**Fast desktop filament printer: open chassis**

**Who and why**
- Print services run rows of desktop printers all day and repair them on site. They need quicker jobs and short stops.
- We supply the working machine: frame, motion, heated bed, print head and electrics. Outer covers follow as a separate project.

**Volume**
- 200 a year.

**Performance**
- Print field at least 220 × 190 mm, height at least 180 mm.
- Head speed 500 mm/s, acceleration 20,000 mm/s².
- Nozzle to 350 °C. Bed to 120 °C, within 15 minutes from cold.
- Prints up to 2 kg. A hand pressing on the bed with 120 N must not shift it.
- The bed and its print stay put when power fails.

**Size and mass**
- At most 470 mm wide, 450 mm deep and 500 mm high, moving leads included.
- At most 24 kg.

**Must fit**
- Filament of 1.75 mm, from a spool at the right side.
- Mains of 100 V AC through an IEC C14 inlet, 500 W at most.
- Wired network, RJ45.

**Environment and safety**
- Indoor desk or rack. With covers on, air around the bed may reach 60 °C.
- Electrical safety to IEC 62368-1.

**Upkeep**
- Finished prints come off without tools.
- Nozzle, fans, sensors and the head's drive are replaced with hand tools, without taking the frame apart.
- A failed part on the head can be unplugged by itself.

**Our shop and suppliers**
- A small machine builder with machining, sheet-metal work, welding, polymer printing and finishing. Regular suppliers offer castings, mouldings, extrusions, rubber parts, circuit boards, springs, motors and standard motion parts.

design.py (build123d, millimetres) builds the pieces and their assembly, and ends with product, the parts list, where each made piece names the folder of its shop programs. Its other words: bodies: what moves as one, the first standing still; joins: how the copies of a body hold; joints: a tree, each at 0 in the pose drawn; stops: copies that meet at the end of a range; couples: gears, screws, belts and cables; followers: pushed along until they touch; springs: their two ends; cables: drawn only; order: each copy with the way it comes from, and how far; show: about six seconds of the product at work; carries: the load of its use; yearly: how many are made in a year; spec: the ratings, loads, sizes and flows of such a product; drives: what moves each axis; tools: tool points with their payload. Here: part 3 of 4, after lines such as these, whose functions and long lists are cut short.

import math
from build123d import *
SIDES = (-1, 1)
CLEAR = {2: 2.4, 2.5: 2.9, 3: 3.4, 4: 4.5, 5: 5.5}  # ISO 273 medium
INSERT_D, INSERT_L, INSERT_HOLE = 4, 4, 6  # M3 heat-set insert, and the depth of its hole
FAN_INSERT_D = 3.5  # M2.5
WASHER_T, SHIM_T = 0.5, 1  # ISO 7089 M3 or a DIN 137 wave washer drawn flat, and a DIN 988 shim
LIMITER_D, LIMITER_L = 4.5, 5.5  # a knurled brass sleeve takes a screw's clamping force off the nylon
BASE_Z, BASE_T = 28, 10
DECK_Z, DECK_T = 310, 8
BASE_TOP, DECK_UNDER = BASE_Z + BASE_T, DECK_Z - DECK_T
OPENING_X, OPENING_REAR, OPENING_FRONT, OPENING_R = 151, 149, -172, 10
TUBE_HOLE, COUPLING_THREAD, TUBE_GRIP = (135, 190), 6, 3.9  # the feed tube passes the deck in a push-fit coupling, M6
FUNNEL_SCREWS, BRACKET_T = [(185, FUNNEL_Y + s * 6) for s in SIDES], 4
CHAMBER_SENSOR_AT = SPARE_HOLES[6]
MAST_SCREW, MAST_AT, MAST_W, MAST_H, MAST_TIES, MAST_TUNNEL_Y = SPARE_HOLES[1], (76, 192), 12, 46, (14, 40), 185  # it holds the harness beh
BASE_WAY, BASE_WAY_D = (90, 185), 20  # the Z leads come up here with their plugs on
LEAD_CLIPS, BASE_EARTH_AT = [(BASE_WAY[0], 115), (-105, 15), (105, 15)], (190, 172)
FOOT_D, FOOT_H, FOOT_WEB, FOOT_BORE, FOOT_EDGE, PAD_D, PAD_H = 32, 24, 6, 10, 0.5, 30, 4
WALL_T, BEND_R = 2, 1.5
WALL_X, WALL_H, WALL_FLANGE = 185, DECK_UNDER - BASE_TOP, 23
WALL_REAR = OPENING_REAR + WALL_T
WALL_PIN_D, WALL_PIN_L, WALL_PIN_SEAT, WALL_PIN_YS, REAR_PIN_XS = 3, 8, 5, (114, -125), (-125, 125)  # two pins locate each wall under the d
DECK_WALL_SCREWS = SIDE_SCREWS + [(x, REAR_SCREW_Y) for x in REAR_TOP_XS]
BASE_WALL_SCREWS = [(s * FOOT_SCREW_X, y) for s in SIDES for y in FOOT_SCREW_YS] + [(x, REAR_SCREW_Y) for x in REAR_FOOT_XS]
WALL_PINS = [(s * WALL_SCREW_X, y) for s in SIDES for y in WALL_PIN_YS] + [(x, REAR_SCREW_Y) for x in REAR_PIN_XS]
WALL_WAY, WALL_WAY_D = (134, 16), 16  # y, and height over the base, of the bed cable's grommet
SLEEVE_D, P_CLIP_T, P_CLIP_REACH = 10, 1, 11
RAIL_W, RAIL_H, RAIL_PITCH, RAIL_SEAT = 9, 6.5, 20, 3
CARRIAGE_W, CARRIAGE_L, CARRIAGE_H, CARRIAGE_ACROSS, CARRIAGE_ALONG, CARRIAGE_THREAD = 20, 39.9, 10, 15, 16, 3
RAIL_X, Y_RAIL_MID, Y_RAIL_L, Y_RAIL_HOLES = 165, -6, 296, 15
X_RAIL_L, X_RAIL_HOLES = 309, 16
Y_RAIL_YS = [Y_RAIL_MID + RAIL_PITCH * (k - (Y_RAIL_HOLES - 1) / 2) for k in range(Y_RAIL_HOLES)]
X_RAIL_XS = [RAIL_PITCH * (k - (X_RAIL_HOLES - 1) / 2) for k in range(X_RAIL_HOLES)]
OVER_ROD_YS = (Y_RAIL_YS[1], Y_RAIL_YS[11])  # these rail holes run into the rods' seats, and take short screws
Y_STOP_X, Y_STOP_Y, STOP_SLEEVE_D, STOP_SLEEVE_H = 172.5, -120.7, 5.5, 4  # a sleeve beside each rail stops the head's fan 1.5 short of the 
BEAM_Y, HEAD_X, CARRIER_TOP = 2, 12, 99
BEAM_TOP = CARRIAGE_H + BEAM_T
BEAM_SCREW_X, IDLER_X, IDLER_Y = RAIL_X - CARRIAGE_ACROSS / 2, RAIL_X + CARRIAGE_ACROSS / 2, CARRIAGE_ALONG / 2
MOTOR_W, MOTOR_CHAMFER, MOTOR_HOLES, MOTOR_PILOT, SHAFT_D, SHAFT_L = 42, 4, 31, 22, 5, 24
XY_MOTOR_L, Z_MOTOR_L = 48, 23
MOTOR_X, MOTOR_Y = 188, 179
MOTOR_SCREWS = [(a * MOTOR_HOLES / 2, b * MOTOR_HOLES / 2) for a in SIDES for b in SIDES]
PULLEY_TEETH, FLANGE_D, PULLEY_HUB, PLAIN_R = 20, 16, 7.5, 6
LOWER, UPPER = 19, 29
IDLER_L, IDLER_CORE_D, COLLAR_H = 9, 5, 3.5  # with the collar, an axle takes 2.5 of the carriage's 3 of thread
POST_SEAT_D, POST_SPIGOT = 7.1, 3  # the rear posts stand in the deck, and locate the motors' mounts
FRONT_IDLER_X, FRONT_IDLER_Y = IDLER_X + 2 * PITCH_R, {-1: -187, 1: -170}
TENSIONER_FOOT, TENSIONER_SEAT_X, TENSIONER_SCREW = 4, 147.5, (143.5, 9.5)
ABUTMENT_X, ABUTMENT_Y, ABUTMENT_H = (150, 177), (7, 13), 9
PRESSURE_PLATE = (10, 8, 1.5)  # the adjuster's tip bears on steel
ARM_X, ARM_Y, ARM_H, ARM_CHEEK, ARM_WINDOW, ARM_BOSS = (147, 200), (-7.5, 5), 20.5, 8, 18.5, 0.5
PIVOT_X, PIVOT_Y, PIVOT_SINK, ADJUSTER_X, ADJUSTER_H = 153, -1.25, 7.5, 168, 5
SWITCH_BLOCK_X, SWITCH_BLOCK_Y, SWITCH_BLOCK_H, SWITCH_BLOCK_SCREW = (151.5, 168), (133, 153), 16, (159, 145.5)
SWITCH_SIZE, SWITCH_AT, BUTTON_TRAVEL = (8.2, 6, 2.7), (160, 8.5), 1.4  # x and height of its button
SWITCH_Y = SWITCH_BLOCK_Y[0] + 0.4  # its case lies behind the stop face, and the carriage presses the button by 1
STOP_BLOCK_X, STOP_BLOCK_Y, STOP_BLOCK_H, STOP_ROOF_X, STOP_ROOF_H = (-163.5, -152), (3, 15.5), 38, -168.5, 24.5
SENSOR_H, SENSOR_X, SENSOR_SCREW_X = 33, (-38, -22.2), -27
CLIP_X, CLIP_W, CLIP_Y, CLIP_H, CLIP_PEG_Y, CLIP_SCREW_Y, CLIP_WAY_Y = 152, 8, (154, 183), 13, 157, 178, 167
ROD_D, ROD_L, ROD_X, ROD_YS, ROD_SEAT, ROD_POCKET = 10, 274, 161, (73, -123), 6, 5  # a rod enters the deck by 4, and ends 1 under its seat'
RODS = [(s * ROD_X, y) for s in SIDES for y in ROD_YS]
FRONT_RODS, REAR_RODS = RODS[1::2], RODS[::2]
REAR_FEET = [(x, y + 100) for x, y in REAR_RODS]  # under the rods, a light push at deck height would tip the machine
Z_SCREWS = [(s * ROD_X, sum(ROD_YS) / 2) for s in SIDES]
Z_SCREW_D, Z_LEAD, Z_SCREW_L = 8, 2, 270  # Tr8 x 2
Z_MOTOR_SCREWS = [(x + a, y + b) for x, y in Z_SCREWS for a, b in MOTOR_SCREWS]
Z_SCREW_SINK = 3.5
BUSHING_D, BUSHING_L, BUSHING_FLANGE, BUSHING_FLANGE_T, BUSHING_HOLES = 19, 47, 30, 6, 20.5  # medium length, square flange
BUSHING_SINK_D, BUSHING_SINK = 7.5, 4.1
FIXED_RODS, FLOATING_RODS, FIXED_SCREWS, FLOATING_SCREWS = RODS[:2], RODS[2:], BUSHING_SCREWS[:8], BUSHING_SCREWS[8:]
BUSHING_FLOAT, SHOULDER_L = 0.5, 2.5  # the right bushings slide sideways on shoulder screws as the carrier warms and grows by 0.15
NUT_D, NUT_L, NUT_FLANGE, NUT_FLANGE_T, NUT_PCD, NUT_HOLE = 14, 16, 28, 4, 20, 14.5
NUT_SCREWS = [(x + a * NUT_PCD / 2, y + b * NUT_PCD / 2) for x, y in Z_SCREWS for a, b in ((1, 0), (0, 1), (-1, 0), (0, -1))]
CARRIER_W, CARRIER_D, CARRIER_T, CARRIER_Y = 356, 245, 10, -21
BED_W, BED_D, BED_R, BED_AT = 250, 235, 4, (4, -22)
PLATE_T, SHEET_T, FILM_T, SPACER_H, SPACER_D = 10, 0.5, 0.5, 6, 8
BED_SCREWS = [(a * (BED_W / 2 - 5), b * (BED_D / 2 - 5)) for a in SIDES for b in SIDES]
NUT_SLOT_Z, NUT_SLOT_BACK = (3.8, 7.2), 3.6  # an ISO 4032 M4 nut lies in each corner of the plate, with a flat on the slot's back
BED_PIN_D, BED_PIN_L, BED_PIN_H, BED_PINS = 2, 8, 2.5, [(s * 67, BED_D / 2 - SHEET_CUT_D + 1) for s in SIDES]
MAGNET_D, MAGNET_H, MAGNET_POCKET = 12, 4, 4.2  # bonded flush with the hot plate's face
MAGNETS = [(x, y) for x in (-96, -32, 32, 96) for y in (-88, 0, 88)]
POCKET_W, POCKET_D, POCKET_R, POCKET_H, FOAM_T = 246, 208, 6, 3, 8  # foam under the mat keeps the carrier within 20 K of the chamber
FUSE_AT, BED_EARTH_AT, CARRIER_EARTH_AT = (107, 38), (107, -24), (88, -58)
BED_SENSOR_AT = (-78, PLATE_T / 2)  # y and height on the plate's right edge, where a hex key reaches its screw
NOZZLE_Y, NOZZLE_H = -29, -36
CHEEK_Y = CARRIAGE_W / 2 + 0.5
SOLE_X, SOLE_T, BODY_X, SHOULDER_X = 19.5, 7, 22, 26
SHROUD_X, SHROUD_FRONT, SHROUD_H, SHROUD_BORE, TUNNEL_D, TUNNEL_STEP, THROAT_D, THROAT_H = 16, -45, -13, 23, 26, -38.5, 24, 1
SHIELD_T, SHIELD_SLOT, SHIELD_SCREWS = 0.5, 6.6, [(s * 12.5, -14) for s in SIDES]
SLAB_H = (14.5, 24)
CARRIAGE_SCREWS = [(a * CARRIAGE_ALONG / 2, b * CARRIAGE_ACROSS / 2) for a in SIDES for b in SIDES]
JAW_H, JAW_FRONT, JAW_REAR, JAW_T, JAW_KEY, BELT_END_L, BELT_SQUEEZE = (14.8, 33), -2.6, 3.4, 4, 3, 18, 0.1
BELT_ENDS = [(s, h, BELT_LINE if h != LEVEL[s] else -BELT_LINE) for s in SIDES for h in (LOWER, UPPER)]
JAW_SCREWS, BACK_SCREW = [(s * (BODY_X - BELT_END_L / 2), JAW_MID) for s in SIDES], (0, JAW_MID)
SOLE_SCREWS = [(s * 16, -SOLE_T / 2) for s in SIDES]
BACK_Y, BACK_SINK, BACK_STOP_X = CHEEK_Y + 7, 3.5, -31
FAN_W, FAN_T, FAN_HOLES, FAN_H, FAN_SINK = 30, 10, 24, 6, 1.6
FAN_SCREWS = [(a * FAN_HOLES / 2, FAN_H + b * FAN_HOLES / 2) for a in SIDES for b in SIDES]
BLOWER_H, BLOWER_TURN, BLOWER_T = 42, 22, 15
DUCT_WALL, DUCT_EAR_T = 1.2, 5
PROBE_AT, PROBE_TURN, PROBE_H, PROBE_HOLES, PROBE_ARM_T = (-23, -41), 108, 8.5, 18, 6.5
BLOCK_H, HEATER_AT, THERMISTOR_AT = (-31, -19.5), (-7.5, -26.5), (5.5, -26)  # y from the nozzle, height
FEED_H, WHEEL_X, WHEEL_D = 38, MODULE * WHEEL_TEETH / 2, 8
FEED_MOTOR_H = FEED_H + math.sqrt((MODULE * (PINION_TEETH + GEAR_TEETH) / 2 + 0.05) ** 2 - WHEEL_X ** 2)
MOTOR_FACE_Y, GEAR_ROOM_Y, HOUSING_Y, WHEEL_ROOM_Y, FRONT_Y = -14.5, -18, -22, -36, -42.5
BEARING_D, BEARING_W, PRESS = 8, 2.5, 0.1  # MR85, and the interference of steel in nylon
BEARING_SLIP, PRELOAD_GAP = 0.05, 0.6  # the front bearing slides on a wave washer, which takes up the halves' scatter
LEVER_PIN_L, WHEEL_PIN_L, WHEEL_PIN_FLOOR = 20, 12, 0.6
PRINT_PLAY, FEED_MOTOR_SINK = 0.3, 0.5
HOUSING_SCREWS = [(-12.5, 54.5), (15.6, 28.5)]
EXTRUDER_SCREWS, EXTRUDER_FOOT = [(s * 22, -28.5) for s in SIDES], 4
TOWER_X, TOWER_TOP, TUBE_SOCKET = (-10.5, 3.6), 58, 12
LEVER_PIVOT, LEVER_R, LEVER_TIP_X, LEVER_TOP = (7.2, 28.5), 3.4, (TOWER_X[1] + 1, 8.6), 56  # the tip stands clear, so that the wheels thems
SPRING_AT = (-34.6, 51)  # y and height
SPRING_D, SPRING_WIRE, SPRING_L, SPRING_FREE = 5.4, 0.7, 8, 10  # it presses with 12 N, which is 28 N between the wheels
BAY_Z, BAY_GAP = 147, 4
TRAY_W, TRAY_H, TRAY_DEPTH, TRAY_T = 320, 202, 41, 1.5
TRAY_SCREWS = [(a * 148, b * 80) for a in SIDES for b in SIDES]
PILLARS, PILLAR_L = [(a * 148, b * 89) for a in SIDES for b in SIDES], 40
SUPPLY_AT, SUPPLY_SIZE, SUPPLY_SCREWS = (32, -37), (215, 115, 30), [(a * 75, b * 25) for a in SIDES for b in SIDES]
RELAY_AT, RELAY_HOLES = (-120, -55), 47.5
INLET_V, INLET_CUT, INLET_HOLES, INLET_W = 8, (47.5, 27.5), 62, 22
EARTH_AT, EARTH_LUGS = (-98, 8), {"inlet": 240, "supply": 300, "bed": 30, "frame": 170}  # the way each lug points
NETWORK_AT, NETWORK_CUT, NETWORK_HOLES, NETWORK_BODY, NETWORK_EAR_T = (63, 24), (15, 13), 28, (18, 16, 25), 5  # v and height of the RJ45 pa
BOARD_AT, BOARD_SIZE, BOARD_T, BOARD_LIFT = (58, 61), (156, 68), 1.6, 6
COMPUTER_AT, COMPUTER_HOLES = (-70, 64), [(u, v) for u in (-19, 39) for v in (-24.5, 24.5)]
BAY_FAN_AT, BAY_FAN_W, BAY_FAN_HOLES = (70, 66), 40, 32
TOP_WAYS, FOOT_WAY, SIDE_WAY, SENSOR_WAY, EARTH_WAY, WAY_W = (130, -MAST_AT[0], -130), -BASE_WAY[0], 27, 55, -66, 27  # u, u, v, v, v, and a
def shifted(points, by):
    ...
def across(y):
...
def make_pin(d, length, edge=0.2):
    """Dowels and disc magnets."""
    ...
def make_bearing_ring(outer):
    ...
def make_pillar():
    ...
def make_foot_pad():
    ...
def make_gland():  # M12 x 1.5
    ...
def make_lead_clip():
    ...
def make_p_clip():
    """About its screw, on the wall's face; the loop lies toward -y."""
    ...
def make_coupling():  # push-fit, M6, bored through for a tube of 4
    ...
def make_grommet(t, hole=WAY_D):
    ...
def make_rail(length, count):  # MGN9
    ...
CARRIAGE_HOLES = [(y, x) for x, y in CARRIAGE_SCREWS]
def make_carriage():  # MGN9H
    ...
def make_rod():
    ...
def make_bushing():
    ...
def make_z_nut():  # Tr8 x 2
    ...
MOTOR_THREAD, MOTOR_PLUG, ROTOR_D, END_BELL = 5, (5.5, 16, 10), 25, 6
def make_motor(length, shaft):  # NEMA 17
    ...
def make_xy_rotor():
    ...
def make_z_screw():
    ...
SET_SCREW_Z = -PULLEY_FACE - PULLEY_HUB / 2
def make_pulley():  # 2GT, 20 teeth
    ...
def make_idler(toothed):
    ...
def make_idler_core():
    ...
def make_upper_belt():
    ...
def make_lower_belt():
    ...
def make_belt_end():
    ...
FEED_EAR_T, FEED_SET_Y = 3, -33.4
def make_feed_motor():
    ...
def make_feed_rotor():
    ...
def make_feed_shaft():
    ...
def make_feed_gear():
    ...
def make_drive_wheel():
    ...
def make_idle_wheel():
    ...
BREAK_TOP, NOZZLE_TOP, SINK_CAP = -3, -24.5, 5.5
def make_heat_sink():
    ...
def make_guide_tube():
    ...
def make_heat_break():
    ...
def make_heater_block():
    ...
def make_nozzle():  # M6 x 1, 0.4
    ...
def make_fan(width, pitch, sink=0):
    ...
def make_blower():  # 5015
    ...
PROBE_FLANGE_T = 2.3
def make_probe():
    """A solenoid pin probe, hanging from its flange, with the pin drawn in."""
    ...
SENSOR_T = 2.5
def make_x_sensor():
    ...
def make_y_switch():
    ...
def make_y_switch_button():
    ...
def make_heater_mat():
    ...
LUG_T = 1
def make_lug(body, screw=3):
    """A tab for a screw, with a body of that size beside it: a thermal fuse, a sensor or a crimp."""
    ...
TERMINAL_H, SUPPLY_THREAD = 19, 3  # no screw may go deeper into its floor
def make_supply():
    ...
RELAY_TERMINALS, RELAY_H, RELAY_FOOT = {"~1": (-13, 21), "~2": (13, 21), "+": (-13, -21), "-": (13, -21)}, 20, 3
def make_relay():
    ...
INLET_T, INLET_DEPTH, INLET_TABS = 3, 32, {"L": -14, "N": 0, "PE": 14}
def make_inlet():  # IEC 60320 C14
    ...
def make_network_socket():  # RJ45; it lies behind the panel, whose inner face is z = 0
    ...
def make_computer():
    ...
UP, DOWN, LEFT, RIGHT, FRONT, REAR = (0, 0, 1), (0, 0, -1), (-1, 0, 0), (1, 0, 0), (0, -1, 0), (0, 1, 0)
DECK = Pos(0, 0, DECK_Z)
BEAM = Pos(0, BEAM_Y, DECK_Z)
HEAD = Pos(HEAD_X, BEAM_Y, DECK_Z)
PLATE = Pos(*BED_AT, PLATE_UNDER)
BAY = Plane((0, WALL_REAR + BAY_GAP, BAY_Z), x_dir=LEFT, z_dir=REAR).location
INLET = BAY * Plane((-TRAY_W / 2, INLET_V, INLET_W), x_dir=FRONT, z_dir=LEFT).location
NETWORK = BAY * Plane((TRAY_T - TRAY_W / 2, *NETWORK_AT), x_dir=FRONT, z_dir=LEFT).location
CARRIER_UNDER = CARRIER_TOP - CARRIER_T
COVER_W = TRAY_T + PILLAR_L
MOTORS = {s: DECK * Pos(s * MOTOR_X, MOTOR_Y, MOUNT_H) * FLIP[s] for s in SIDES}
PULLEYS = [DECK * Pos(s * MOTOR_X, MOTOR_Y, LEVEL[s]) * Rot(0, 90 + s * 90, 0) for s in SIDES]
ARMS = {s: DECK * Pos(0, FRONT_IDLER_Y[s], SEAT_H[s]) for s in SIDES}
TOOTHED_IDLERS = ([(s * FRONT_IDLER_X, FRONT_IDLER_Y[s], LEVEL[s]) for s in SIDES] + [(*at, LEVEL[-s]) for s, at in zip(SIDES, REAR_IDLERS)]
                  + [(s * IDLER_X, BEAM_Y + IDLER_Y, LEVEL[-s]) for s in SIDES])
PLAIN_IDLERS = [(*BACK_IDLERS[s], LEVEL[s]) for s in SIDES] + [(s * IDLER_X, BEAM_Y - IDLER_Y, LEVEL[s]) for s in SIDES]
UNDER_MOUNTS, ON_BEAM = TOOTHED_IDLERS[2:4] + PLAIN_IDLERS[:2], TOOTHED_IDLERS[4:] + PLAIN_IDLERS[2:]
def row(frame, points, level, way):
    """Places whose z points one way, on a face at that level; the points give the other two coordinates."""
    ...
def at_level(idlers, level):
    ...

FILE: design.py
BED_LUGS = row(PLATE, [FUSE_AT, BED_EARTH_AT], -LUG_T, DOWN) + row(Location(), [CARRIER_EARTH_AT], CARRIER_TOP - POCKET_H + LUG_T, UP) + row(PLATE, [BED_SENSOR_AT], BED_W / 2 + LUG_T, RIGHT)
BEAM_SCREWS = row(BEAM, [(-BEAM_SCREW_X, -IDLER_Y), (BEAM_SCREW_X, -IDLER_Y), (BEAM_SCREW_X, IDLER_Y)], BEAM_TOP, UP)
COLLARS = [DECK * Pos(x, y, h + IDLER_L / 2) for level in (LOWER, UPPER) for x, y, h in ON_BEAM if h == level]
GLANDS = row(BAY, [(TOP_WAYS[1], WAY_W)], TRAY_H / 2, REAR) + row(BAY, [(SIDE_WAY, WAY_W)], TRAY_W / 2, RIGHT)
NUT_H = 3.2
EARTH_LUG_W = dict(zip(EARTH_LUGS, [TRAY_T] + [TRAY_T + NUT_H + k * LUG_T for k in (1, 2, 3)]))  # the inlet's earth has a nut of its own

if __name__ == "__main__":
    m3 = {length: make_cap_screw(3, length) for length in (6, 8, 10, 12, 20, 30, 40, 45, 50)}
    b3 = {length: make_button_screw(3, length) for length in (6, 8, 12, 14, 16, 18, 20)}
    b4 = {length: make_button_screw(4, length) for length in (5, 8, 16, 25)}
    insert, washer = make_ring(INSERT_D, 3, (-INSERT_L, 0)), make_ring(7, 3.2, (0, WASHER_T))
    carriage, core, foot, pad, rod, bushing = make_carriage(), make_idler_core(), make_foot(), make_foot_pad(), make_rod(), make_bushing()
    y_rail, z_motor, z_screw, z_nut = make_rail(Y_RAIL_L, Y_RAIL_HOLES), make_motor(Z_MOTOR_L, Z_SCREW_D), make_z_screw(), make_z_nut()
    xy_motor, xy_rotor, pulley, toothed, plain = make_motor(XY_MOTOR_L, SHAFT_D), make_xy_rotor(), make_pulley(), make_idler(True), make_idler(False)
    short_post, middle_post, long_post, spacer, belt_end = make_short_post(), make_middle_post(), make_long_post(), make_ring(SPACER_D, CLEAR[4], (0, SPACER_H)), make_belt_end()
    grub, adjuster, shoulder_screw, rod_screw, rear_screw = make_set_screw(5), make_set_screw(12), make_shoulder_screw(), make_cap_screw(5, 20), make_cap_screw(5, 12)
    magnet, bed_pin, nut3, nut4, pillar, grommet = make_pin(MAGNET_D, MAGNET_H), make_ring(BED_PIN_D + 0.1, 1.3, (0, BED_PIN_L)), make_nut(3), make_nut(4), make_pillar(), make_grommet(TRAY_T)
    wall_standoff, board_standoff = make_ring(STANDOFF_D, 3, (0, WALL_T + BAY_GAP)), make_ring(STANDOFF_D, 3, (0, BOARD_LIFT))
    computer_standoff, computer_screw = make_ring(STANDOFF_D, 2.5, (0, BOARD_LIFT)), make_button_screw(2.5, 6)
    outer_ring, inner_ring = make_bearing_ring(True), make_bearing_ring(False)
    wave4, collar, pressure_plate, bushing_screw = make_ring(9, 4.3, (0, WASHER_T)), make_axle_collar(), make_pressure_plate(), make_cap_screw(4, 10)
    lug3, lug4, gland, gland_nut, lead_clip = make_lug((4, 8, 4)), make_lug((4, 8, 4), 4), make_gland(), make_nut(12), make_lead_clip()
    clinch3, clinch4, wall_pin, p_clip = make_clinch_nut(3), make_clinch_nut(4), make_ring(WALL_PIN_D + 0.1, 1.8, (0, WALL_PIN_L)), make_p_clip()
    limiter, shim, jaw = make_ring(LIMITER_D, 3.2, (0, LIMITER_L)), make_ring(6, 3.1, (0, SHIM_T)), make_belt_jaw()
    fan_insert, fan_screw, shield_screw = make_ring(FAN_INSERT_D, 2.5, (-INSERT_L, 0)), make_button_screw(2.5, 12), make_tapping_screw(6.5)
    flange_rest = BUSHING_FLANGE_T - BUSHING_SINK
    float_washer = make_ring(7, 4.2, (0, SHOULDER_L - flange_rest))
    ground = Location()
    assembly = Compound(children=[
        Pos(0, 0, BASE_Z) * make_base(),  # Base-1
        *[place * rod for place in row(ground, RODS, BASE_TOP - ROD_SEAT, UP)],  # Rod
        *[place * foot for place in row(ground, FRONT_RODS + REAR_FEET, PAD_H, UP)],  # Foot
        *[place * rod_screw for place in row(ground, FRONT_RODS, BASE_Z - FOOT_WEB, DOWN)],  # Rod screw
        *[place * rear_screw for place in row(ground, REAR_RODS, BASE_Z, DOWN)],  # Rear rod screw
        *[place * rear_screw for place in row(ground, REAR_FEET, BASE_Z - FOOT_WEB, DOWN)],  # Rear foot screw
        *[place * pad for place in row(ground, FRONT_RODS + REAR_FEET, PAD_H, UP)],  # Foot pad

        *[Location((x, y, BASE_Z), 90 + 90 * s) * z_motor for s, (x, y) in zip(SIDES, Z_SCREWS)],  # Z motor
        *[place * z_screw for place in row(ground, Z_SCREWS, BASE_Z, UP)],  # Z screw
        *[place * m3[10] for place in row(ground, Z_MOTOR_SCREWS, BASE_TOP - Z_SCREW_SINK, UP)],  # Z motor screw
        Pos(*BASE_WAY, BASE_Z) * make_grommet(BASE_T, BASE_WAY_D),  # Base grommet-1
        *[Pos(x, y, BASE_Z) * lead_clip for x, y in LEAD_CLIPS],  # Lead clip
        Pos(*BASE_EARTH_AT, BASE_TOP) * lug4,  # Base earth lug-1
        Pos(*BASE_EARTH_AT, BASE_TOP + LUG_T) * wave4,  # Base earth washer-1
        Pos(*BASE_EARTH_AT, BASE_TOP + LUG_T + WASHER_T) * b4[8],  # Base earth screw-1
        Plane((-WALL_X - WALL_T, 0, BASE_TOP), x_dir=REAR, z_dir=RIGHT).location * make_left_wall(),  # Left wall-1
        Plane((WALL_X, 0, BASE_TOP), x_dir=REAR, z_dir=RIGHT).location * make_right_wall(),  # Right wall-1
        Plane((0, OPENING_REAR, BASE_TOP), x_dir=LEFT, z_dir=REAR).location * make_rear_wall(),  # Rear wall-1
        Plane((-WALL_X - WALL_T, WALL_WAY[0], BASE_TOP + WALL_WAY[1]), z_dir=RIGHT).location * make_grommet(WALL_T, WALL_WAY_D),  # Wall grommet-1
        *[place * clinch4 for place in row(ground, BASE_WALL_SCREWS, BASE_TOP + WALL_T, UP)],  # Wall nut
        *[place * b4[16] for place in row(ground, BASE_WALL_SCREWS, BASE_Z, DOWN)],  # Base screw
        *[place * b4[8] for place in row(ground, DECK_WALL_SCREWS, DECK_UNDER - WALL_T, DOWN)],  # Wall screw
        *[place * wall_pin for place in row(ground, WALL_PINS, DECK_UNDER + WALL_PIN_SEAT, DOWN)],  # Wall pin
        *[place * clinch3 for place in row(ground, P_CLIP_SCREWS, WALL_REAR, REAR)],  # P-clip nut
        *[across(OPENING_REAR).location * Pos(*at) * p_clip for at in P_CLIP_SCREWS],  # P-clip
        *[place * b3[6] for place in row(ground, P_CLIP_SCREWS, OPENING_REAR - 2 * P_CLIP_T, FRONT)],  # P-clip screw
        Pos(0, 0, DECK_UNDER) * make_deck(),  # Deck-1
        Pos(*CHAMBER_SENSOR_AT, DECK_UNDER) * Rot(0, 180, 0) * make_lug((4, 10, 4)),  # Chamber sensor-1
        row(ground, [CHAMBER_SENSOR_AT], DECK_UNDER - LUG_T, DOWN)[0] * b3[6],  # Chamber sensor screw-1

        Pos(0, 0, CARRIER_UNDER) * make_carrier(),  # Carrier-1
        *[Pos(x, y, CARRIER_UNDER) * bushing for x, y in RODS],  # Bushing
        *[place * bushing_screw for place in row(ground, FIXED_SCREWS, CARRIER_UNDER - flange_rest, DOWN)],  # Bushing screw
        *[place * float_washer for place in row(ground, FLOATING_SCREWS, CARRIER_UNDER - flange_rest, DOWN)],  # Float washer
        *[place * shoulder_screw for place in row(ground, FLOATING_SCREWS, CARRIER_UNDER - SHOULDER_L, DOWN)],  # Shoulder screw
        *[Pos(x, y, CARRIER_UNDER) * z_nut for x, y in Z_SCREWS],  # Z nut
        *[place * b3[12] for place in row(ground, NUT_SCREWS, CARRIER_UNDER - NUT_FLANGE_T, DOWN)],  # Z nut screw
        *[place * spacer for place in row(PLATE, BED_SCREWS, -SPACER_H, UP)],  # Bed spacer
        Pos(*BED_AT, CARRIER_TOP - POCKET_H) * make_insulation(),  # Insulation-1
        PLATE * make_hot_plate(),  # Hot plate-1
        *[place * b4[25] for place in row(PLATE, BED_SCREWS, -SPACER_H - CARRIER_T - WASHER_T, DOWN)],  # Bed screw
        *[place * wave4 for place in row(PLATE, BED_SCREWS, -SPACER_H - CARRIER_T, DOWN)],  # Bed washer
        *[PLATE * slot * Location((0, 0, NUT_SLOT_Z[0]), 90) * nut4 for slot in NUT_SLOTS],  # Bed nut
        *[place * magnet for place in row(PLATE, MAGNETS, PLATE_T, DOWN)],  # Bed magnet
        *[place * bed_pin for place in row(PLATE, BED_PINS, PLATE_T + BED_PIN_H - BED_PIN_L, UP)],  # Bed pin
        PLATE * make_heater_mat(),  # Heater mat-1
        PLATE * Pos(*FUSE_AT) * Rot(180, 0, 0) * make_lug((11, 16, 5)),  # Thermal fuse-1
        PLATE * Plane((BED_W / 2, *BED_SENSOR_AT), x_dir=DOWN, z_dir=RIGHT).location * make_lug((4, 10, 4)),  # Bed sensor-1
        PLATE * Pos(*BED_EARTH_AT) * Rot(0, 180, 0) * lug3,  # Bed earth lug-1
        Pos(*CARRIER_EARTH_AT, CARRIER_TOP - POCKET_H) * lug3,  # Bed earth lug-2
        *[place * washer for place in BED_LUGS],  # Bed lug washer
        *[place * Pos(0, 0, WASHER_T) * b3[6] for place in BED_LUGS],  # Bed lug screw
        PLATE * Pos(0, 0, PLATE_T) * make_build_sheet(),  # Build sheet-1
        PLATE * Pos(0, 0, PLATE_T + SHEET_T) * make_print_film(),  # Print film-1

        *[DECK * Pos(s * RAIL_X, Y_RAIL_MID) * y_rail for s in SIDES],  # Y rail
        *[place * m3[8] for place in row(DECK, [(s * RAIL_X, y) for s in SIDES for y in Y_RAIL_YS if y not in OVER_ROD_YS], RAIL_SEAT, UP)],  # Y rail screw
        *[place * m3[6] for place in row(DECK, THREAD_RELIEFS, RAIL_SEAT, UP)],  # Short rail screw
        *[place * make_stop_sleeve() for place in row(DECK, Y_STOPS, 0, UP)],  # Stop sleeve
        *[place * m3[10] for place in row(DECK, Y_STOPS, STOP_SLEEVE_H, UP)],  # Stop screw
        *[BEAM * Pos(s * RAIL_X, 0) * carriage for s in SIDES],  # Y carriage
        DECK * make_switch_block(),  # Switch block-1
        DECK * Pos(*SWITCH_BLOCK_SCREW, SWITCH_BLOCK_H - 6) * make_cap_screw(3, 16),  # Switch block screw-1
        DECK * Pos(SWITCH_AT[0], SWITCH_Y, SWITCH_AT[1]) * make_y_switch(),  # Y switch-1
        DECK * Pos(SWITCH_AT[0], SWITCH_Y, SWITCH_AT[1]) * make_y_switch_button(),  # Y switch button-1
        DECK * Pos(CLIP_X, 0) * make_cable_clip(),  # Cable clip-1
        row(DECK, [(CLIP_X, CLIP_SCREW_Y)], 0, DOWN)[0] * insert,  # Clip insert-1
        row(DECK, [(CLIP_X, CLIP_SCREW_Y)], -DECK_T, DOWN)[0] * m3[12],  # Clip screw-1
        DECK * make_mast(),  # Mast-1
        DECK * Pos(*MAST_SCREW, BRACKET_T) * m3[10],  # Mast screw-1
        DECK * Pos(*TUBE_HOLE) * make_coupling(),  # Tube coupling-1
        Pos(0, 0, DECK_UNDER) * make_inlet_funnel(),  # Inlet funnel-1
        *[place * m3[10] for place in row(ground, FUNNEL_SCREWS, DECK_UNDER - BRACKET_T, DOWN)],  # Funnel screw

        DECK * Pos(-MOTOR_X, MOTOR_Y) * make_left_mount(),  # Left mount-1
        DECK * Pos(MOTOR_X, MOTOR_Y) * make_right_mount(),  # Right mount-1
        *[MOTORS[s] * xy_motor for s in SIDES],  # XY motor
        *[MOTORS[s] * xy_rotor for s in SIDES],  # XY rotor
        *[place * pulley for place in PULLEYS],  # Pulley
        *[row(place, [(0, SET_SCREW_Z)], SHAFT_D / 2 + 5 - flat, way)[0] * grub for place in PULLEYS for flat, way in ((0.5, RIGHT), (0, REAR))],  # Pulley screw
        *[place * m3[50] for place in row(DECK, MOUNT_SCREWS, -DECK_T, DOWN)],  # Motor screw
        *[place * m3[45] for place in row(DECK, REAR_IDLERS, -POST_SPIGOT, DOWN)],  # Rear idler screw
        *[place * m3[40] for place in row(DECK, BACK_IDLERS.values(), -POST_SPIGOT, DOWN)],  # Back idler screw
        *[DECK * Pos(*p) * toothed for p in TOOTHED_IDLERS],  # Toothed idler
        *[DECK * Pos(*p) * core for p in TOOTHED_IDLERS],  # Toothed idler core
        *[DECK * Pos(*p) * plain for p in PLAIN_IDLERS],  # Plain idler
        *[DECK * Pos(*p) * core for p in PLAIN_IDLERS],  # Plain idler core
        *[place * long_post for place in row(DECK, at_level(UNDER_MOUNTS, UPPER), -POST_SPIGOT, UP)],  # Long post
        *[place * middle_post for place in row(DECK, at_level(UNDER_MOUNTS, LOWER), -POST_SPIGOT, UP)],  # Middle post
        *[place * short_post for place in row(DECK, at_level(UNDER_MOUNTS, LOWER), LOWER + IDLER_L / 2, UP) + row(DECK, at_level(ON_BEAM, UPPER), BEAM_TOP, UP)],  # Short post
        *[place * washer for place in row(DECK, at_level(UNDER_MOUNTS, UPPER), UPPER + IDLER_L / 2, UP)],  # Mount washer
        DECK * Pos(0, FRONT_IDLER_Y[-1]) * make_left_tensioner(),  # Left tensioner-1
        DECK * Pos(0, FRONT_IDLER_Y[1]) * make_right_tensioner(),  # Right tensioner-1
        *[place * m3[10] for place in row(DECK, TENSIONER_SCREWS, TENSIONER_FOOT, UP)],  # Tensioner screw
        *[place * insert for place in row(DECK, TENSIONER_ANCHORS, 0, DOWN)],  # Anchor insert
        *[place * m3[12] for place in row(DECK, TENSIONER_ANCHORS, -DECK_T, DOWN)],  # Anchor screw
        *[ARMS[s] * across(ABUTMENT_Y[0] + PRESSURE_PLATE[2]).location * Pos(s * ADJUSTER_X, ADJUSTER_H) * pressure_plate for s in SIDES],  # Pressure plate
        ARMS[-1] * make_left_arm(),  # Left arm-1
        ARMS[1] * make_right_arm(),  # Right arm-1
        ARMS[-1] * Pos(-PIVOT_X, PIVOT_Y, ARM_H - PIVOT_SINK) * make_cap_screw(4, 35),  # Left pivot screw-1
        ARMS[1] * Pos(PIVOT_X, PIVOT_Y, ARM_H - PIVOT_SINK) * make_cap_screw(4, 25),  # Right pivot screw-1
        *[place * insert for s in SIDES for place in row(ARMS[s], [(s * FRONT_IDLER_X, 0)], ARM_CHEEK - 1 - INSERT_L, DOWN) + row(ARMS[s], [(s * ADJUSTER_X, ADJUSTER_H)], ARM_Y[1], REAR)],  # Arm insert
        *[ARMS[s] * Pos(s * FRONT_IDLER_X, 0, ARM_H) * b3[18] for s in SIDES],  # Arm axle
        *[row(ARMS[s], [(s * ADJUSTER_X, ADJUSTER_H)], ABUTMENT_Y[0] - 12, FRONT)[0] * adjuster for s in SIDES],  # Adjuster
        DECK * Pos(0, 0, UPPER) * make_upper_belt(),  # Upper belt-1
        DECK * Pos(0, 0, LOWER) * make_lower_belt(),  # Lower belt-1

        BEAM * Pos(0, 0, CARRIAGE_H) * make_beam(),  # Beam-1
        BEAM * Pos(0, 0, CARRIAGE_H) * Rot(180, 0, 90) * make_rail(X_RAIL_L, X_RAIL_HOLES),  # X rail-1
        *[place * m3[6] for place in row(BEAM, [(x, 0) for x in X_RAIL_XS], CARRIAGE_H - RAIL_SEAT, DOWN)],  # X rail screw
        *[place * shim for place in BEAM_SCREWS],  # Beam shim
        *[place * washer for place in row(DECK, at_level(ON_BEAM, LOWER), BEAM_TOP, UP)],  # Beam washer
        *[place * collar for place in COLLARS],  # Axle collar
        *[place * Pos(0, 0, h) * washer for places, h in ((BEAM_SCREWS, SHIM_T), (COLLARS, COLLAR_H)) for place in places],  # Beam lock washer
        *[place * Pos(0, 0, SHIM_T + WASHER_T) * m3[8] for place in BEAM_SCREWS],  # Beam screw
        *[place * Pos(0, 0, COLLAR_H + WASHER_T) * m3[20] for place in COLLARS[:2]],  # Lower axle
        *[place * Pos(0, 0, COLLAR_H + WASHER_T) * m3[30] for place in COLLARS[2:]],  # Upper axle
        BEAM * make_stop_block(),  # Stop block-1
        BEAM * Pos(-BEAM_SCREW_X, IDLER_Y, BEAM_TOP) * limiter,  # Stop block limiter-1
        BEAM * Pos(-BEAM_SCREW_X, IDLER_Y, BEAM_TOP + LIMITER_L) * m3[12],  # Stop block screw-1
        row(BEAM, [(IDLER_Y, SENSOR_H + 1)], MAGNET_FACE_X, LEFT)[0] * make_pin(4, 2),  # Home magnet-1

        HEAD * Pos(0, 0, CARRIAGE_H) * Rot(180, 0, 90) * carriage,  # X carriage-1
        HEAD * make_head_body(),  # Head body-1
        *[place * limiter for place in row(HEAD, CARRIAGE_SCREWS, 0, DOWN) + row(HEAD, SINK_SCREWS, SLAB_H[0], UP)],  # Head limiter
        *[place * m3[8] for place in row(HEAD, CARRIAGE_SCREWS, -LIMITER_L, DOWN)],  # Head screw
        *[place * insert for place in row(HEAD, EXTRUDER_SCREWS, SLAB_H[1], UP) + row(HEAD, PROBE_SCREWS, PROBE_H, DOWN)
          + row(HEAD, JAW_SCREWS, JAW_FRONT, REAR) + row(HEAD, SOLE_SCREWS + [BACK_SCREW], CHEEK_Y, REAR) + row(HEAD, BLOWER_SCREWS, BACK_Y, REAR)],  # Head insert
        *[place * fan_insert for place in row(HEAD, FAN_SCREWS, SHROUD_FRONT, FRONT)],  # Fan insert
        *[HEAD * Pos(min(s * BODY_X, s * (BODY_X - BELT_END_L)), line, h) * belt_end for s, h, line in BELT_ENDS],  # Belt end
        *[HEAD * Pos(x, 0, h) * Rot(0, 90 - 90 * s, 0) * jaw for s, (x, h) in zip(SIDES, JAW_SCREWS)],  # Belt jaw
        *[place * washer for place in row(HEAD, JAW_SCREWS, JAW_REAR + JAW_T, REAR)],  # Jaw washer
        *[place * b3[14] for place in row(HEAD, JAW_SCREWS, JAW_REAR + JAW_T + WASHER_T, REAR)],  # Jaw screw
        HEAD * make_head_back(),  # Head back-1
        row(HEAD, [BACK_SCREW], BACK_Y - BACK_SINK, REAR)[0] * m3[8],  # Head back screw-1
        HEAD * make_duct(),  # Duct-1
        *[place * b3[16] for place in row(HEAD, SOLE_SCREWS, BACK_Y + DUCT_EAR_T, REAR)],  # Duct screw
        HEAD * Pos(0, BACK_Y, BLOWER_H) * Rot(90, 0, BLOWER_TURN) * make_blower(),  # Blower-1
        *[place * b3[20] for place in row(HEAD, BLOWER_SCREWS, BACK_Y + BLOWER_T, REAR)],  # Blower screw
        HEAD * make_x_sensor(),  # X sensor-1
        row(HEAD, [(SENSOR_SCREW_X, SENSOR_H)], CHEEK_Y - SENSOR_T, FRONT)[0] * make_tapping_screw(9.5),  # X sensor screw-1
        HEAD * Pos(0, SHROUD_FRONT, FAN_H) * Rot(90, 0, 0) * make_fan(FAN_W, FAN_HOLES, FAN_SINK),  # Head fan-1
        *[place * fan_screw for place in row(HEAD, FAN_SCREWS, SHROUD_FRONT - FAN_T + FAN_SINK, FRONT)],  # Head fan screw
        HEAD * Location((*PROBE_AT, PROBE_H), PROBE_TURN) * make_probe(),  # Probe-1
        *[place * m3[6] for place in row(HEAD, PROBE_SCREWS, PROBE_H - PROBE_FLANGE_T, DOWN)],  # Probe screw
        HEAD * Pos(0, NOZZLE_Y) * make_heat_sink(),  # Heat sink-1
        HEAD * Pos(0, NOZZLE_Y) * make_heat_break(),  # Heat break-1
        HEAD * Pos(0, NOZZLE_Y) * make_heater_block(),  # Heater block-1
        HEAD * Pos(0, NOZZLE_Y) * make_nozzle(),  # Nozzle-1
        row(HEAD * Pos(0, NOZZLE_Y), [HEATER_AT], -8, RIGHT)[0] * make_pin(6, 18),  # Heater cartridge-1
        row(HEAD * Pos(0, NOZZLE_Y), [THERMISTOR_AT], -6, RIGHT)[0] * make_pin(3, 15),  # Nozzle sensor-1
        *[place * m3[10] for place in row(HEAD, SINK_SCREWS, SLAB_H[0] + LIMITER_L, UP)],  # Heat sink screw
        HEAD * Pos(0, 0, SHROUD_H - SHIELD_T) * make_heat_shield(),  # Heat shield-1
        *[place * shield_screw for place in row(HEAD, SHIELD_SCREWS, SHROUD_H - SHIELD_T, DOWN)],  # Shield screw
        HEAD * Pos(0, NOZZLE_Y) * make_guide_tube(),  # Guide tube-1

        HEAD * make_extruder_housing(),  # Extruder housing-1
        HEAD * make_extruder_front(),  # Extruder front-1
        *[place * insert for place in row(HEAD, HOUSING_SCREWS, HOUSING_Y, REAR) + row(HEAD, [SPRING_AT], TOWER_X[1] - 3 - INSERT_L, LEFT)],  # Extruder insert
        *[place * m3[8] for place in row(HEAD, HOUSING_SCREWS, MOTOR_FACE_Y - 3.5, REAR)],  # Housing screw
        *[place * m3[8] for place in row(HEAD, EXTRUDER_SCREWS, SLAB_H[1] + EXTRUDER_FOOT, UP)],  # Extruder screw
        HEAD * Pos(0, 0, FEED_MOTOR_H) * make_feed_motor(),  # Feed motor-1
        HEAD * Pos(0, 0, FEED_MOTOR_H) * make_feed_rotor(),  # Feed rotor-1
        *[place * m3[10] for place in row(HEAD, FEED_MOTOR_SCREWS, HOUSING_Y + FEED_MOTOR_SINK, FRONT)],  # Feed motor screw
        *[place * outer_ring for place in row(HEAD, FEED_AXIS, GEAR_ROOM_Y, REAR) + row(HEAD, FEED_AXIS, WHEEL_ROOM_Y, FRONT)],  # Bearing outer ring
        *[place * inner_ring for place in row(HEAD, FEED_AXIS, GEAR_ROOM_Y, REAR) + row(HEAD, FEED_AXIS, WHEEL_ROOM_Y, FRONT)],  # Bearing inner ring
        row(HEAD, FEED_AXIS, WHEEL_ROOM_Y - BEARING_W, FRONT)[0] * make_ring(BEARING_D - 0.1, 6.4, (0, PRELOAD_GAP)),  # Preload washer-1
        HEAD * Pos(-WHEEL_X, 0, FEED_H) * make_feed_shaft(),  # Feed shaft-1
        HEAD * Pos(-WHEEL_X, 0, FEED_H) * make_feed_gear(),  # Feed gear-1
        HEAD * Pos(-WHEEL_X, 0, FEED_H) * make_drive_wheel(),  # Drive wheel-1
        row(HEAD, [(FEED_SET_Y, FEED_H)], -WHEEL_X - WHEEL_D / 2, LEFT)[0] * make_set_screw(2),  # Wheel screw-1
        HEAD * make_lever(),  # Lever-1
        HEAD * Pos(WHEEL_X, 0, FEED_H) * make_idle_wheel(),  # Idle wheel-1
        row(HEAD, [(WHEEL_X, FEED_H)], LEVER_Y[1] - WHEEL_PIN_FLOOR, FRONT)[0] * make_pin(3, WHEEL_PIN_L),  # Wheel pin-1
        row(HEAD, [LEVER_PIVOT], HOUSING_Y, FRONT)[0] * make_pin(3, LEVER_PIN_L),  # Lever pin-1
        row(HEAD, [SPRING_AT], LEVER_TIP_X[1], RIGHT)[0] * make_ring(SPRING_D, SPRING_D - 2 * SPRING_WIRE, (0, SPRING_L)),  # Lever spring-1
        row(HEAD, [SPRING_AT], LEVER_TIP_X[1] + SPRING_L, RIGHT)[0] * m3[20],  # Spring screw-1

        *[place * wall_standoff for place in row(BAY, TRAY_SCREWS, -BAY_GAP - WALL_T, UP)],  # Wall standoff
        BAY * make_tray(),  # Tray-1
        *[place * b3[6] for place in row(BAY, TRAY_SCREWS, TRAY_T, UP)],  # Tray screw
        *[place * grommet for place in row(BAY, [(u, WAY_W) for u in TOP_WAYS[::2]], TRAY_H / 2, FRONT) + row(BAY, [(FOOT_WAY, WAY_W)], -TRAY_H / 2, REAR)
          + row(BAY, [(EARTH_WAY, WAY_W)], -TRAY_W / 2, RIGHT) + row(BAY, [(SENSOR_WAY, WAY_W)], TRAY_W / 2, LEFT)],  # Grommet
        NETWORK * make_network_socket(),  # Network socket-1
        *[place * b3[6] for place in row(BAY, NETWORK_SCREWS, -TRAY_W / 2, LEFT)],  # Network screw
        *[place * gland for place in GLANDS],  # Gland
        *[place * Pos(0, 0, -TRAY_T) * Rot(180, 0, 0) * gland_nut for place in GLANDS],  # Gland nut
        *[place * board_standoff for place in row(BAY, BOARD_STANDOFFS, 0, UP)],  # Board standoff
        BAY * Pos(*BOARD_AT, BOARD_LIFT) * make_controller_board(),  # Controller board-1
        *[place * b3[6] for place in row(BAY, BOARD_STANDOFFS, BOARD_LIFT + BOARD_T, UP)],  # Board screw
        *[place * computer_standoff for place in row(BAY, COMPUTER_STANDOFFS, 0, UP)],  # Computer standoff
        BAY * Pos(*COMPUTER_AT, BOARD_LIFT) * make_computer(),  # Computer-1
        *[place * computer_screw for place in row(BAY, COMPUTER_STANDOFFS, BOARD_LIFT + BOARD_T, UP)],  # Computer screw
        BAY * Pos(*SUPPLY_AT, TRAY_T) * make_supply(),  # Power supply-1

        *[place * wave4 for place in row(BAY, shifted(SUPPLY_SCREWS, SUPPLY_AT), 0, DOWN)],  # Supply washer
        *[place * b4[5] for place in row(BAY, shifted(SUPPLY_SCREWS, SUPPLY_AT), -WASHER_T, DOWN)],  # Supply screw
        BAY * Pos(*RELAY_AT, TRAY_T) * make_relay(),  # Bed relay-1
        *[place * make_pin(STUD_D, 10) for place in row(BAY, RELAY_SCREWS, 0, UP)],  # Relay stud
        *[place * nut4 for place in row(BAY, RELAY_SCREWS, TRAY_T + RELAY_FOOT, UP)],  # Relay nut
        BAY * Pos(*EARTH_AT) * make_pin(STUD_D, 15),  # Earth stud-1
        *[BAY * Location((*EARTH_AT, EARTH_LUG_W[name]), angle - 90) * lug4 for name, angle in EARTH_LUGS.items()],  # Earth lug
        *[BAY * Pos(*EARTH_AT, EARTH_LUG_W[name] + LUG_T) * nut4 for name in ("inlet", "frame")],  # Earth nut
        INLET * make_inlet(),  # Mains inlet-1
        *[place * b3[8] for place in row(INLET, [(s * INLET_HOLES / 2, 0) for s in SIDES], INLET_T, UP)],  # Inlet screw
        *[place * nut3 for place in row(INLET, [(s * INLET_HOLES / 2, 0) for s in SIDES], -TRAY_T, DOWN)],  # Inlet nut
        *[place * pillar for place in row(BAY, PILLARS, TRAY_T, UP)],  # Pillar
        *[place * b3[6] for place in row(BAY, PILLARS, 0, DOWN) + row(BAY, PILLARS, COVER_W + TRAY_T, UP)],  # Pillar screw
        BAY * Pos(0, 0, COVER_W) * make_bay_cover(),  # Bay cover-1
        BAY * Pos(*BAY_FAN_AT, COVER_W - FAN_T) * make_fan(BAY_FAN_W, BAY_FAN_HOLES),  # Bay fan-1
        *[place * b3[16] for place in row(BAY, BAY_FAN_SCREWS, COVER_W + TRAY_T, UP)],  # Bay fan screw
        *[place * nut3 for place in row(BAY, BAY_FAN_SCREWS, COVER_W - FAN_T, DOWN)],  # Bay fan nut
    ])


def made(name, material, finish, **more):
    return {name: {"folder": name.lower().replace(" ", "_"), "material": material, "finish": finish, **more}}


def bought(name, material, finish, grams, *threads):
    return {"bought": name, "material": material, "finish": finish, "grams": grams, **({"threads": list(threads)} if threads else {})}


def thread(start, end, d=3, pitch=0.5, male=False):
    return {"male": male, "d": d, "pitch": pitch, "from": start, "to": end}


def tapped(points, z, d=3, pitch=0.5):
    return [thread((*p, z[0]), (*p, z[1]), d, pitch) for p in points]


def copies(name, *numbers):
    """copies("Rod", 4) gives Rod-1 to Rod-4, and copies("Rod", 3, 4) Rod-3 to Rod-4."""
    first, last = (1, *numbers)[-2:]
    return [f"{name}-{k}" for k in range(first, last + 1)]


def spot(frame, *point):
    return tuple(round(c, 3) for c in (frame * Pos(*point)).position)


# Set screws, the spring screw and the screws of bed, motors, rails and head go in with thread locker
STANDARD = {
    "ISO4762 M3x6": ["X rail screw", "Short rail screw", "Probe screw"],
    "ISO4762 M3x8": ["Y rail screw", "Beam screw", "Head screw", "Head back screw", "Housing screw", "Extruder screw"],
    "ISO4762 M3x10": ["Z motor screw", "Tensioner screw", "Feed motor screw", "Heat sink screw", "Stop screw", "Mast screw", "Funnel screw"],
    "ISO4762 M3x12": ["Clip screw", "Stop block screw", "Anchor screw"],
    "ISO4762 M3x16": ["Switch block screw"], "ISO4762 M3x20": ["Lower axle", "Spring screw"],
    "ISO4762 M3x30": ["Upper axle"], "ISO4762 M3x40": ["Back idler screw"], "ISO4762 M3x45": ["Rear idler screw"], "ISO4762 M3x50": ["Motor screw"],
    "ISO4762 M4x10": ["Bushing screw"], "ISO4762 M4x25": ["Right pivot screw"], "ISO4762 M4x35": ["Left pivot screw"], "ISO4762 M5x12": ["Rear rod screw", "Rear foot screw"], "ISO4762 M5x20": ["Rod screw"],
    "ISO7380 M2.5x6": ["Computer screw"], "ISO7380 M2.5x12": ["Head fan screw"],
    "ISO7380 M3x6": ["Chamber sensor screw", "Bed lug screw", "Tray screw", "Board screw", "Pillar screw", "P-clip screw", "Network screw"],
    "ISO7380 M3x8": ["Inlet screw"], "ISO7380 M3x12": ["Z nut screw"], "ISO7380 M3x14": ["Jaw screw"], "ISO7380 M3x16": ["Duct screw", "Bay fan screw"],
    "ISO7380 M3x18": ["Arm axle"], "ISO7380 M3x20": ["Blower screw"], "ISO7380 M4x5": ["Supply screw"], "ISO7380 M4x8": ["Wall screw", "Base earth screw"],
    "ISO7380 M4x16": ["Base screw"], "ISO7380 M4x25": ["Bed screw"], "ISO4026 M3x2": ["Wheel screw"], "ISO4026 M3x5": ["Pulley screw"], "ISO4026 M3x12": ["Adjuster"],
    "TAPPING 2.2x6.5": ["Shield screw"], "TAPPING 2.2x9.5": ["X sensor screw"], "ISO4032 M3": ["Inlet nut", "Bay fan nut"], "ISO4032 M4": ["Relay nut", "Earth nut", "Bed nut"],
    "ISO7089 M3": ["Mount washer", "Beam washer", "Jaw washer"], "DIN137 M3": ["Beam lock washer", "Bed lug washer"],
    "DIN137 M4": ["Bed washer", "Supply washer", "Base earth washer"], "ISO2338 3x12": ["Wheel pin"], "ISO2338 3x20": ["Lever pin"],
    "INSERT M2.5x4": ["Fan insert"], "INSERT M3x4": ["Clip insert", "Anchor insert", "Arm insert", "Head insert", "Extruder insert"], "MAGNET 4x2": ["Home magnet"],
    "STANDOFF M3x6": ["Wall standoff", "Board standoff"], "STANDOFF M2.5x6": ["Computer standoff"], "CLINCH M3": ["P-clip nut"], "CLINCH M4": ["Wall nut"],
    "STUD M4x10": ["Relay stud"], "STUD M4x15": ["Earth stud"], "GLAND M12": ["Gland"], "ISO4035 M12x1.5": ["Gland nut"],
}
XY_STEPPER = "stepper motor NEMA 17 x 48, 2 A, 0.55 N m"
Z_STEPPER = "stepper motor NEMA 17 x 23, 1.2 A, 0.17 N m, with lead screw Tr8 x 2"
FEED_STEPPER = "stepper motor 36 round x 17.5, 1 A, 0.1 N m, with pinion m0.5 z10"
HOT_END = "all-metal hot end for 1.75 filament, 350 C, heater 24 V 60 W, with sensor PT1000"
GEAR_SHAFT, SWITCH, BEARING = "extruder shaft with gear m0.5 z50", "microswitch 30 V 0.1 A", "ball bearing MR85ZZ"
TOOTHED, PLAIN = "2GT idler, 20 teeth, with ball bearings, bore 3", "2GT idler, plain, with ball bearings, bore 3"
BELTING, ALUMINIUM, PRINTED = "timing belt 2GT-6, glass cord", "aluminium 6061-T6", "#1c1c1e plastic"
LIMITER = bought("knurled compression limiter 4.5 x 3.2 x 5.5", "brass", "brass", 0.4)
CARRIAGE = bought("guide carriage MGN9H", "stainless steel", "steel", 26, *tapped(CARRIAGE_HOLES, (CARRIAGE_H, CARRIAGE_H - CARRIAGE_THREAD)))

pieces = {}
for name in ("Deck", "Base", "Carrier", "Hot plate", "Foot", "Short post", "Middle post", "Long post", "Axle collar"):
    pieces |= made(name, ALUMINIUM, "aluminium")
for name in ("Left mount", "Right mount"):
    pieces |= made(name, ALUMINIUM, "#303032 anodised aluminium")
for name in ("Left wall", "Right wall", "Tray", "Bay cover", "Pressure plate"):
    pieces |= made(name, "steel DC01", "zinc steel")
for name in ("Left tensioner", "Right tensioner", "Left arm", "Right arm", "Switch block", "Stop block", "Cable clip", "Mast", "Inlet funnel",
             "Head body", "Head back", "Belt jaw", "Duct", "Extruder housing", "Extruder front", "Lever"):
    pieces |= made(name, "PA12", PRINTED)
pieces |= made("Beam", ALUMINIUM, "#6a6b6e anodised aluminium") | made("Rear wall", "steel DC01", "#4a4a4c paint") | made("Build sheet", "spring steel", "blackened steel")
pieces |= made("Stop sleeve", "stainless steel 303", "stainless steel") | made("Heat shield", "aluminium 5052-H32", "aluminium")
pieces |= made("Insulation", "foam", "#5a2420 rubber")  # silicone foam, good for 200 C
pieces |= made("Controller board", "FR4", "green plastic") | made("Lever spring", "spring steel", "steel")
pieces |= {name: {"bought": size, **({"finish": "stainless steel"} if size.startswith(("ISO4762 M3", "ISO4762 M4x10", "ISO7380")) else {})} for size, names in STANDARD.items() for name in names}
pieces |= {
    "Rod": bought("hardened and ground shaft 10 g6 x 274, length within 0.1, one end tapped M5", "steel", "chrome", 166, *tapped([(0, 0)], (0, 14), 5, 0.8)),
    "Shoulder screw": bought("shoulder screw 4 x 2.5, M3 x 6", "stainless steel", "stainless steel", 1.4, thread((0, 0, -SHOULDER_L), (0, 0, -SHOULDER_L - 6), male=True)),
    "Float washer": bought("wave washer 4.2 x 7, free height 1, 25 N at 0.6", "spring steel", "steel", 0.03),
    "Preload washer": bought("bearing wave washer 6.4 x 7.9, free height 1.1, 5 N at 0.6", "spring steel", "steel", 0.02),
    "Beam shim": bought("shim ring DIN 988 3 x 6 x 1", "steel", "steel", 0.2), "Head limiter": LIMITER, "Stop block limiter": LIMITER,
    "Wall pin": bought("slotted spring pin ISO 8752 3 x 8", "spring steel", "steel", 0.3),
    "Bed spacer": bought("steatite spacer 8 x 4.5 x 6", "ceramic", "white plastic", 0.6),
    "Print film": bought("self-adhesive print surface BuildTak 0.5, 125 C, cut to the sheet", "PC", "#2a2a2b plastic", 35),
    "Tube coupling": bought("push-fit coupling M6, bored through for a tube of 4", "brass", "nickel", 5, thread((0, 0, 0), (0, 0, -6), COUPLING_THREAD, 1, True)),
    "P-clip": bought("P-clip for a bundle of 10", "PA6", "black plastic", 1),
    "Network socket": bought("RJ45 panel socket with slim lead and plug, 0.2 m", "plastic", "black plastic", 14, *tapped([(s * NETWORK_HOLES / 2, 0) for s in SIDES], (0, -NETWORK_EAR_T))),
    "Bushing": bought("flanged linear ball bushing 10 x 19 x 47", "steel", "steel", 85),
    "Z motor": bought(Z_STEPPER, "steel", "#303032 paint", 125, *tapped(MOTOR_SCREWS, (0, -MOTOR_THREAD))),
    "Z screw": bought(Z_STEPPER, "stainless steel", "steel", 130, thread((0, 0, 4), (0, 0, Z_SCREW_L), Z_SCREW_D, Z_LEAD, True)),
    "Z nut": bought("flanged lead screw nut Tr8 x 2", "bronze", "bronze", 27, *tapped([(0, 0)], (-NUT_FLANGE_T, NUT_L - NUT_FLANGE_T), Z_SCREW_D, Z_LEAD)),
    "Y rail": bought("guide rail MGN9, 296 long", "stainless steel", "steel", 112),
    "X rail": bought("guide rail MGN9, 309 long", "stainless steel", "steel", 117),
    "Y carriage": CARRIAGE, "X carriage": CARRIAGE,
    "XY motor": bought(XY_STEPPER, "steel", "#38383a paint", 290, *tapped(MOTOR_SCREWS, (0, -MOTOR_THREAD))),
    "XY rotor": bought(XY_STEPPER, "steel", "steel", 100),
    "Pulley": bought("2GT pulley, 20 teeth, bore 5", "aluminium", "aluminium", 6,
                     thread((FLANGE_D / 2, 0, SET_SCREW_Z), (SHAFT_D / 2, 0, SET_SCREW_Z)), thread((0, FLANGE_D / 2, SET_SCREW_Z), (0, SHAFT_D / 2, SET_SCREW_Z))),
    "Toothed idler": bought(TOOTHED, "aluminium", "aluminium", 3), "Toothed idler core": bought(TOOTHED, "steel", "steel", 1),
    "Plain idler": bought(PLAIN, "aluminium", "aluminium", 3), "Plain idler core": bought(PLAIN, "steel", "steel", 1),
    # Each belt is one open length; its fixed stretch, its two clamped ends and the runs between them are listed apart
    "Upper belt": bought(BELTING, "rubber", "black rubber", 7), "Lower belt": bought(BELTING, "rubber", "black rubber", 7),
    "Belt end": bought(BELTING, "rubber", "black rubber", 0.15),
    "Bed magnet": bought("SmCo disc magnet 12 x 4, 300 C", "steel", "nickel", 3.7),
    "Bed pin": bought("slotted spring pin ISO 8752 2 x 8", "spring steel", "steel", 0.1),
    "Heater mat": bought("silicone heater mat 100 V 300 W", "silicone", "#b5482e rubber", 95),
    "Thermal fuse": bought("thermal fuse 150 C, 250 V 10 A", "ceramic", "white plastic", 3),
    "Bed earth lug": bought("ring terminal M3", "brass", "tin", 1),
    "Earth lug": bought("ring terminal M4", "brass", "tin", 1), "Base earth lug": bought("ring terminal M4", "brass", "tin", 1),
    "Chamber sensor": bought("thermistor 100k in a ring lug", "brass", "tin", 1),
    "Bed sensor": bought("thermistor 100k in a ring lug, 200 C, with a short lead and plug", "brass", "tin", 1),
    "Y switch": bought(SWITCH, "plastic", "black plastic", 0.25), "Y switch button": bought(SWITCH, "plastic", "white plastic", 0.01),
    "X sensor": bought("Hall switch module 5 V", "plastic", "white plastic", 0.6),
    "Probe": bought("solenoid pin probe 5 V", "plastic", "#e08a6a plastic", 8),
    "Head fan": bought("axial fan 3010, 24 V 1.5 W", "plastic", "#454547 plastic", 7),
    "Bay fan": bought("axial fan 4010, 24 V 2 W", "plastic", "black plastic", 14),
    "Blower": bought("radial blower 5015, 24 V 3 W", "plastic", "#2c2c2e plastic", 25),
    "Heat sink": bought(HOT_END, "aluminium", "aluminium", 13, *tapped(shifted(SINK_SCREWS, (0, -NOZZLE_Y)), (SLAB_H[0], SLAB_H[0] - SINK_CAP))),
    "Heat break": bought(HOT_END, "titanium", "steel", 2), "Heater block": bought(HOT_END, "copper", "nickel", 25),
    "Nozzle": bought(HOT_END, "steel", "blackened steel", 2), "Heater cartridge": bought(HOT_END, "stainless steel", "steel", 3),
    "Nozzle sensor": bought(HOT_END, "stainless steel", "steel", 0.6),
    "Guide tube": bought("PTFE tube 4 x 2", "PTFE", "white plastic", 0.2),
    "Feed motor": bought(FEED_STEPPER, "steel", "blackened steel", 68, *[thread((x, MOTOR_FACE_Y, z), (x, MOTOR_FACE_Y + FEED_EAR_T, z)) for x, z in shifted(FEED_MOTOR_SCREWS, (0, -FEED_MOTOR_H))]),
    "Feed rotor": bought(FEED_STEPPER, "steel", "steel", 17),
    "Feed shaft": bought(GEAR_SHAFT, "steel", "steel", 4), "Feed gear": bought(GEAR_SHAFT, "acetal", "white plastic", 2),
    "Drive wheel": bought("hardened feed wheel m0.5 z17, bore 5", "steel", "steel", 2.5, thread((-WHEEL_D / 2, FEED_SET_Y, 0), (-SHAFT_D / 2, FEED_SET_Y, 0))),
    "Idle wheel": bought("hardened feed wheel m0.5 z17 on needle rollers, bore 3", "steel", "steel", 2.4),
    "Bearing outer ring": bought(BEARING, "steel", "steel", 0.3), "Bearing inner ring": bought(BEARING, "steel", "steel", 0.2),
    "Power supply": bought("enclosed power supply 100 V AC to 24 V 200 W", "aluminium", "aluminium", 660, *tapped(SUPPLY_SCREWS, (0, SUPPLY_THREAD), 4, 0.7)),
    "Bed relay": bought("solid-state relay 240 V 10 A, input 3 to 32 V", "plastic", "black plastic", 100),
    "Mains inlet": bought("mains inlet IEC C14 with two-pole switch and fuse 6.3 A", "plastic", "black plastic", 40),
    "Computer": bought("single-board computer 5 V 6 W, with network and wireless", "FR4", "green plastic", 46),
    "Pillar": bought("hexagon pillar M3 x 40, tapped both ends", "brass", "nickel", 8, *tapped([(0, 0)], (0, 8)), *tapped([(0, 0)], (PILLAR_L, PILLAR_L - 8))),
    "Grommet": bought("split rubber grommet for a hole of 12 in 1.5 sheet", "rubber", "black rubber", 0.5),
    "Wall grommet": bought("rubber grommet for a hole of 16 in 2 sheet", "rubber", "black rubber", 0.8),
    "Base grommet": bought("rubber grommet for a hole of 20 in 10 plate", "rubber", "black rubber", 2),
    "Lead clip": bought("self-adhesive snap-in cable clip for a bundle of 7", "PA6", "black plastic", 1),
    "Foot pad": bought("self-adhesive rubber ring 30 x 10 x 4", "rubber", "black rubber", 3),
}

IDLERS = [("Toothed idler", k + 1, p) for k, p in enumerate(TOOTHED_IDLERS)] + [("Plain idler", k + 1, p) for k, p in enumerate(PLAIN_IDLERS)]
bodies = {
    "frame": ["Base-1"],
    "beam": ["Beam-1", "X rail-1", *copies("X rail screw", 16), *copies("Y carriage", 2), *copies("Beam screw", 3), *copies("Beam washer", 2), *copies("Lower axle", 2),
             *copies("Axle collar", 4), *copies("Beam lock washer", 7), *copies("Beam shim", 3), "Stop block limiter-1",
             *copies("Upper axle", 2), *copies("Short post", 3, 4), *copies("Toothed idler core", 5, 6), *copies("Plain idler core", 3, 4), "Stop block-1", "Stop block screw-1", "Home magnet-1"],
    "head": ["Head body-1", "X carriage-1", *copies("Head screw", 4), *copies("Head insert", 11), *copies("Belt end", 4), "Head back-1", *copies("Jaw screw", 2), "Duct-1",
             *copies("Belt jaw", 2), *copies("Jaw washer", 2), "Head back screw-1", *copies("Fan insert", 4), *copies("Head limiter", 6),
             "Heat shield-1", *copies("Shield screw", 2), "Preload washer-1",
             *copies("Duct screw", 2), "Blower-1", *copies("Blower screw", 2), "X sensor-1", "X sensor screw-1", "Head fan-1", *copies("Head fan screw", 4), "Probe-1",
             *copies("Probe screw", 2), "Heat sink-1", "Heat break-1", "Heater block-1", "Nozzle-1", "Heater cartridge-1", "Nozzle sensor-1", *copies("Heat sink screw", 2),
             "Guide tube-1", "Extruder housing-1", "Extruder front-1", *copies("Extruder insert", 3), *copies("Housing screw", 2), *copies("Extruder screw", 2), "Feed motor-1",
             *copies("Feed motor screw", 2), *copies("Bearing outer ring", 2), "Lever pin-1", "Spring screw-1", "Lever spring-1"],
    "bed": ["Carrier-1", *copies("Bushing", 4), *copies("Bushing screw", 8), *copies("Z nut", 2), *copies("Z nut screw", 8), *copies("Bed spacer", 4), "Hot plate-1",
            *copies("Shoulder screw", 8), *copies("Float washer", 8), "Insulation-1", "Print film-1",
            *copies("Bed screw", 4), *copies("Bed magnet", 12), *copies("Bed pin", 2), "Heater mat-1", "Thermal fuse-1", "Build sheet-1",
            *copies("Bed washer", 4), *copies("Bed nut", 4), *copies("Bed earth lug", 2), *copies("Bed lug washer", 4), *copies("Bed lug screw", 4), "Bed sensor-1"],
    "rotor a": ["XY rotor-1", "Pulley-1", *copies("Pulley screw", 2)],
    "rotor b": ["XY rotor-2", "Pulley-2", *copies("Pulley screw", 3, 4)],
    "left screw": ["Z screw-1"], "right screw": ["Z screw-2"],
    "feed shaft": ["Feed shaft-1", "Feed gear-1", "Drive wheel-1", "Wheel screw-1", *copies("Bearing inner ring", 2)],
    "feed rotor": ["Feed rotor-1"], "lever": ["Lever-1", "Wheel pin-1"], "idle wheel": ["Idle wheel-1"], "button": ["Y switch button-1"],
    **{f"{name.lower()} {k}": [f"{name}-{k}"] for name, k, _ in IDLERS},
}

X_RANGE = (STOP_BLOCK_X[1] - BACK_STOP_X - HEAD_X, RAIL_X - CARRIAGE_W / 2 - SHOULDER_X - HEAD_X)
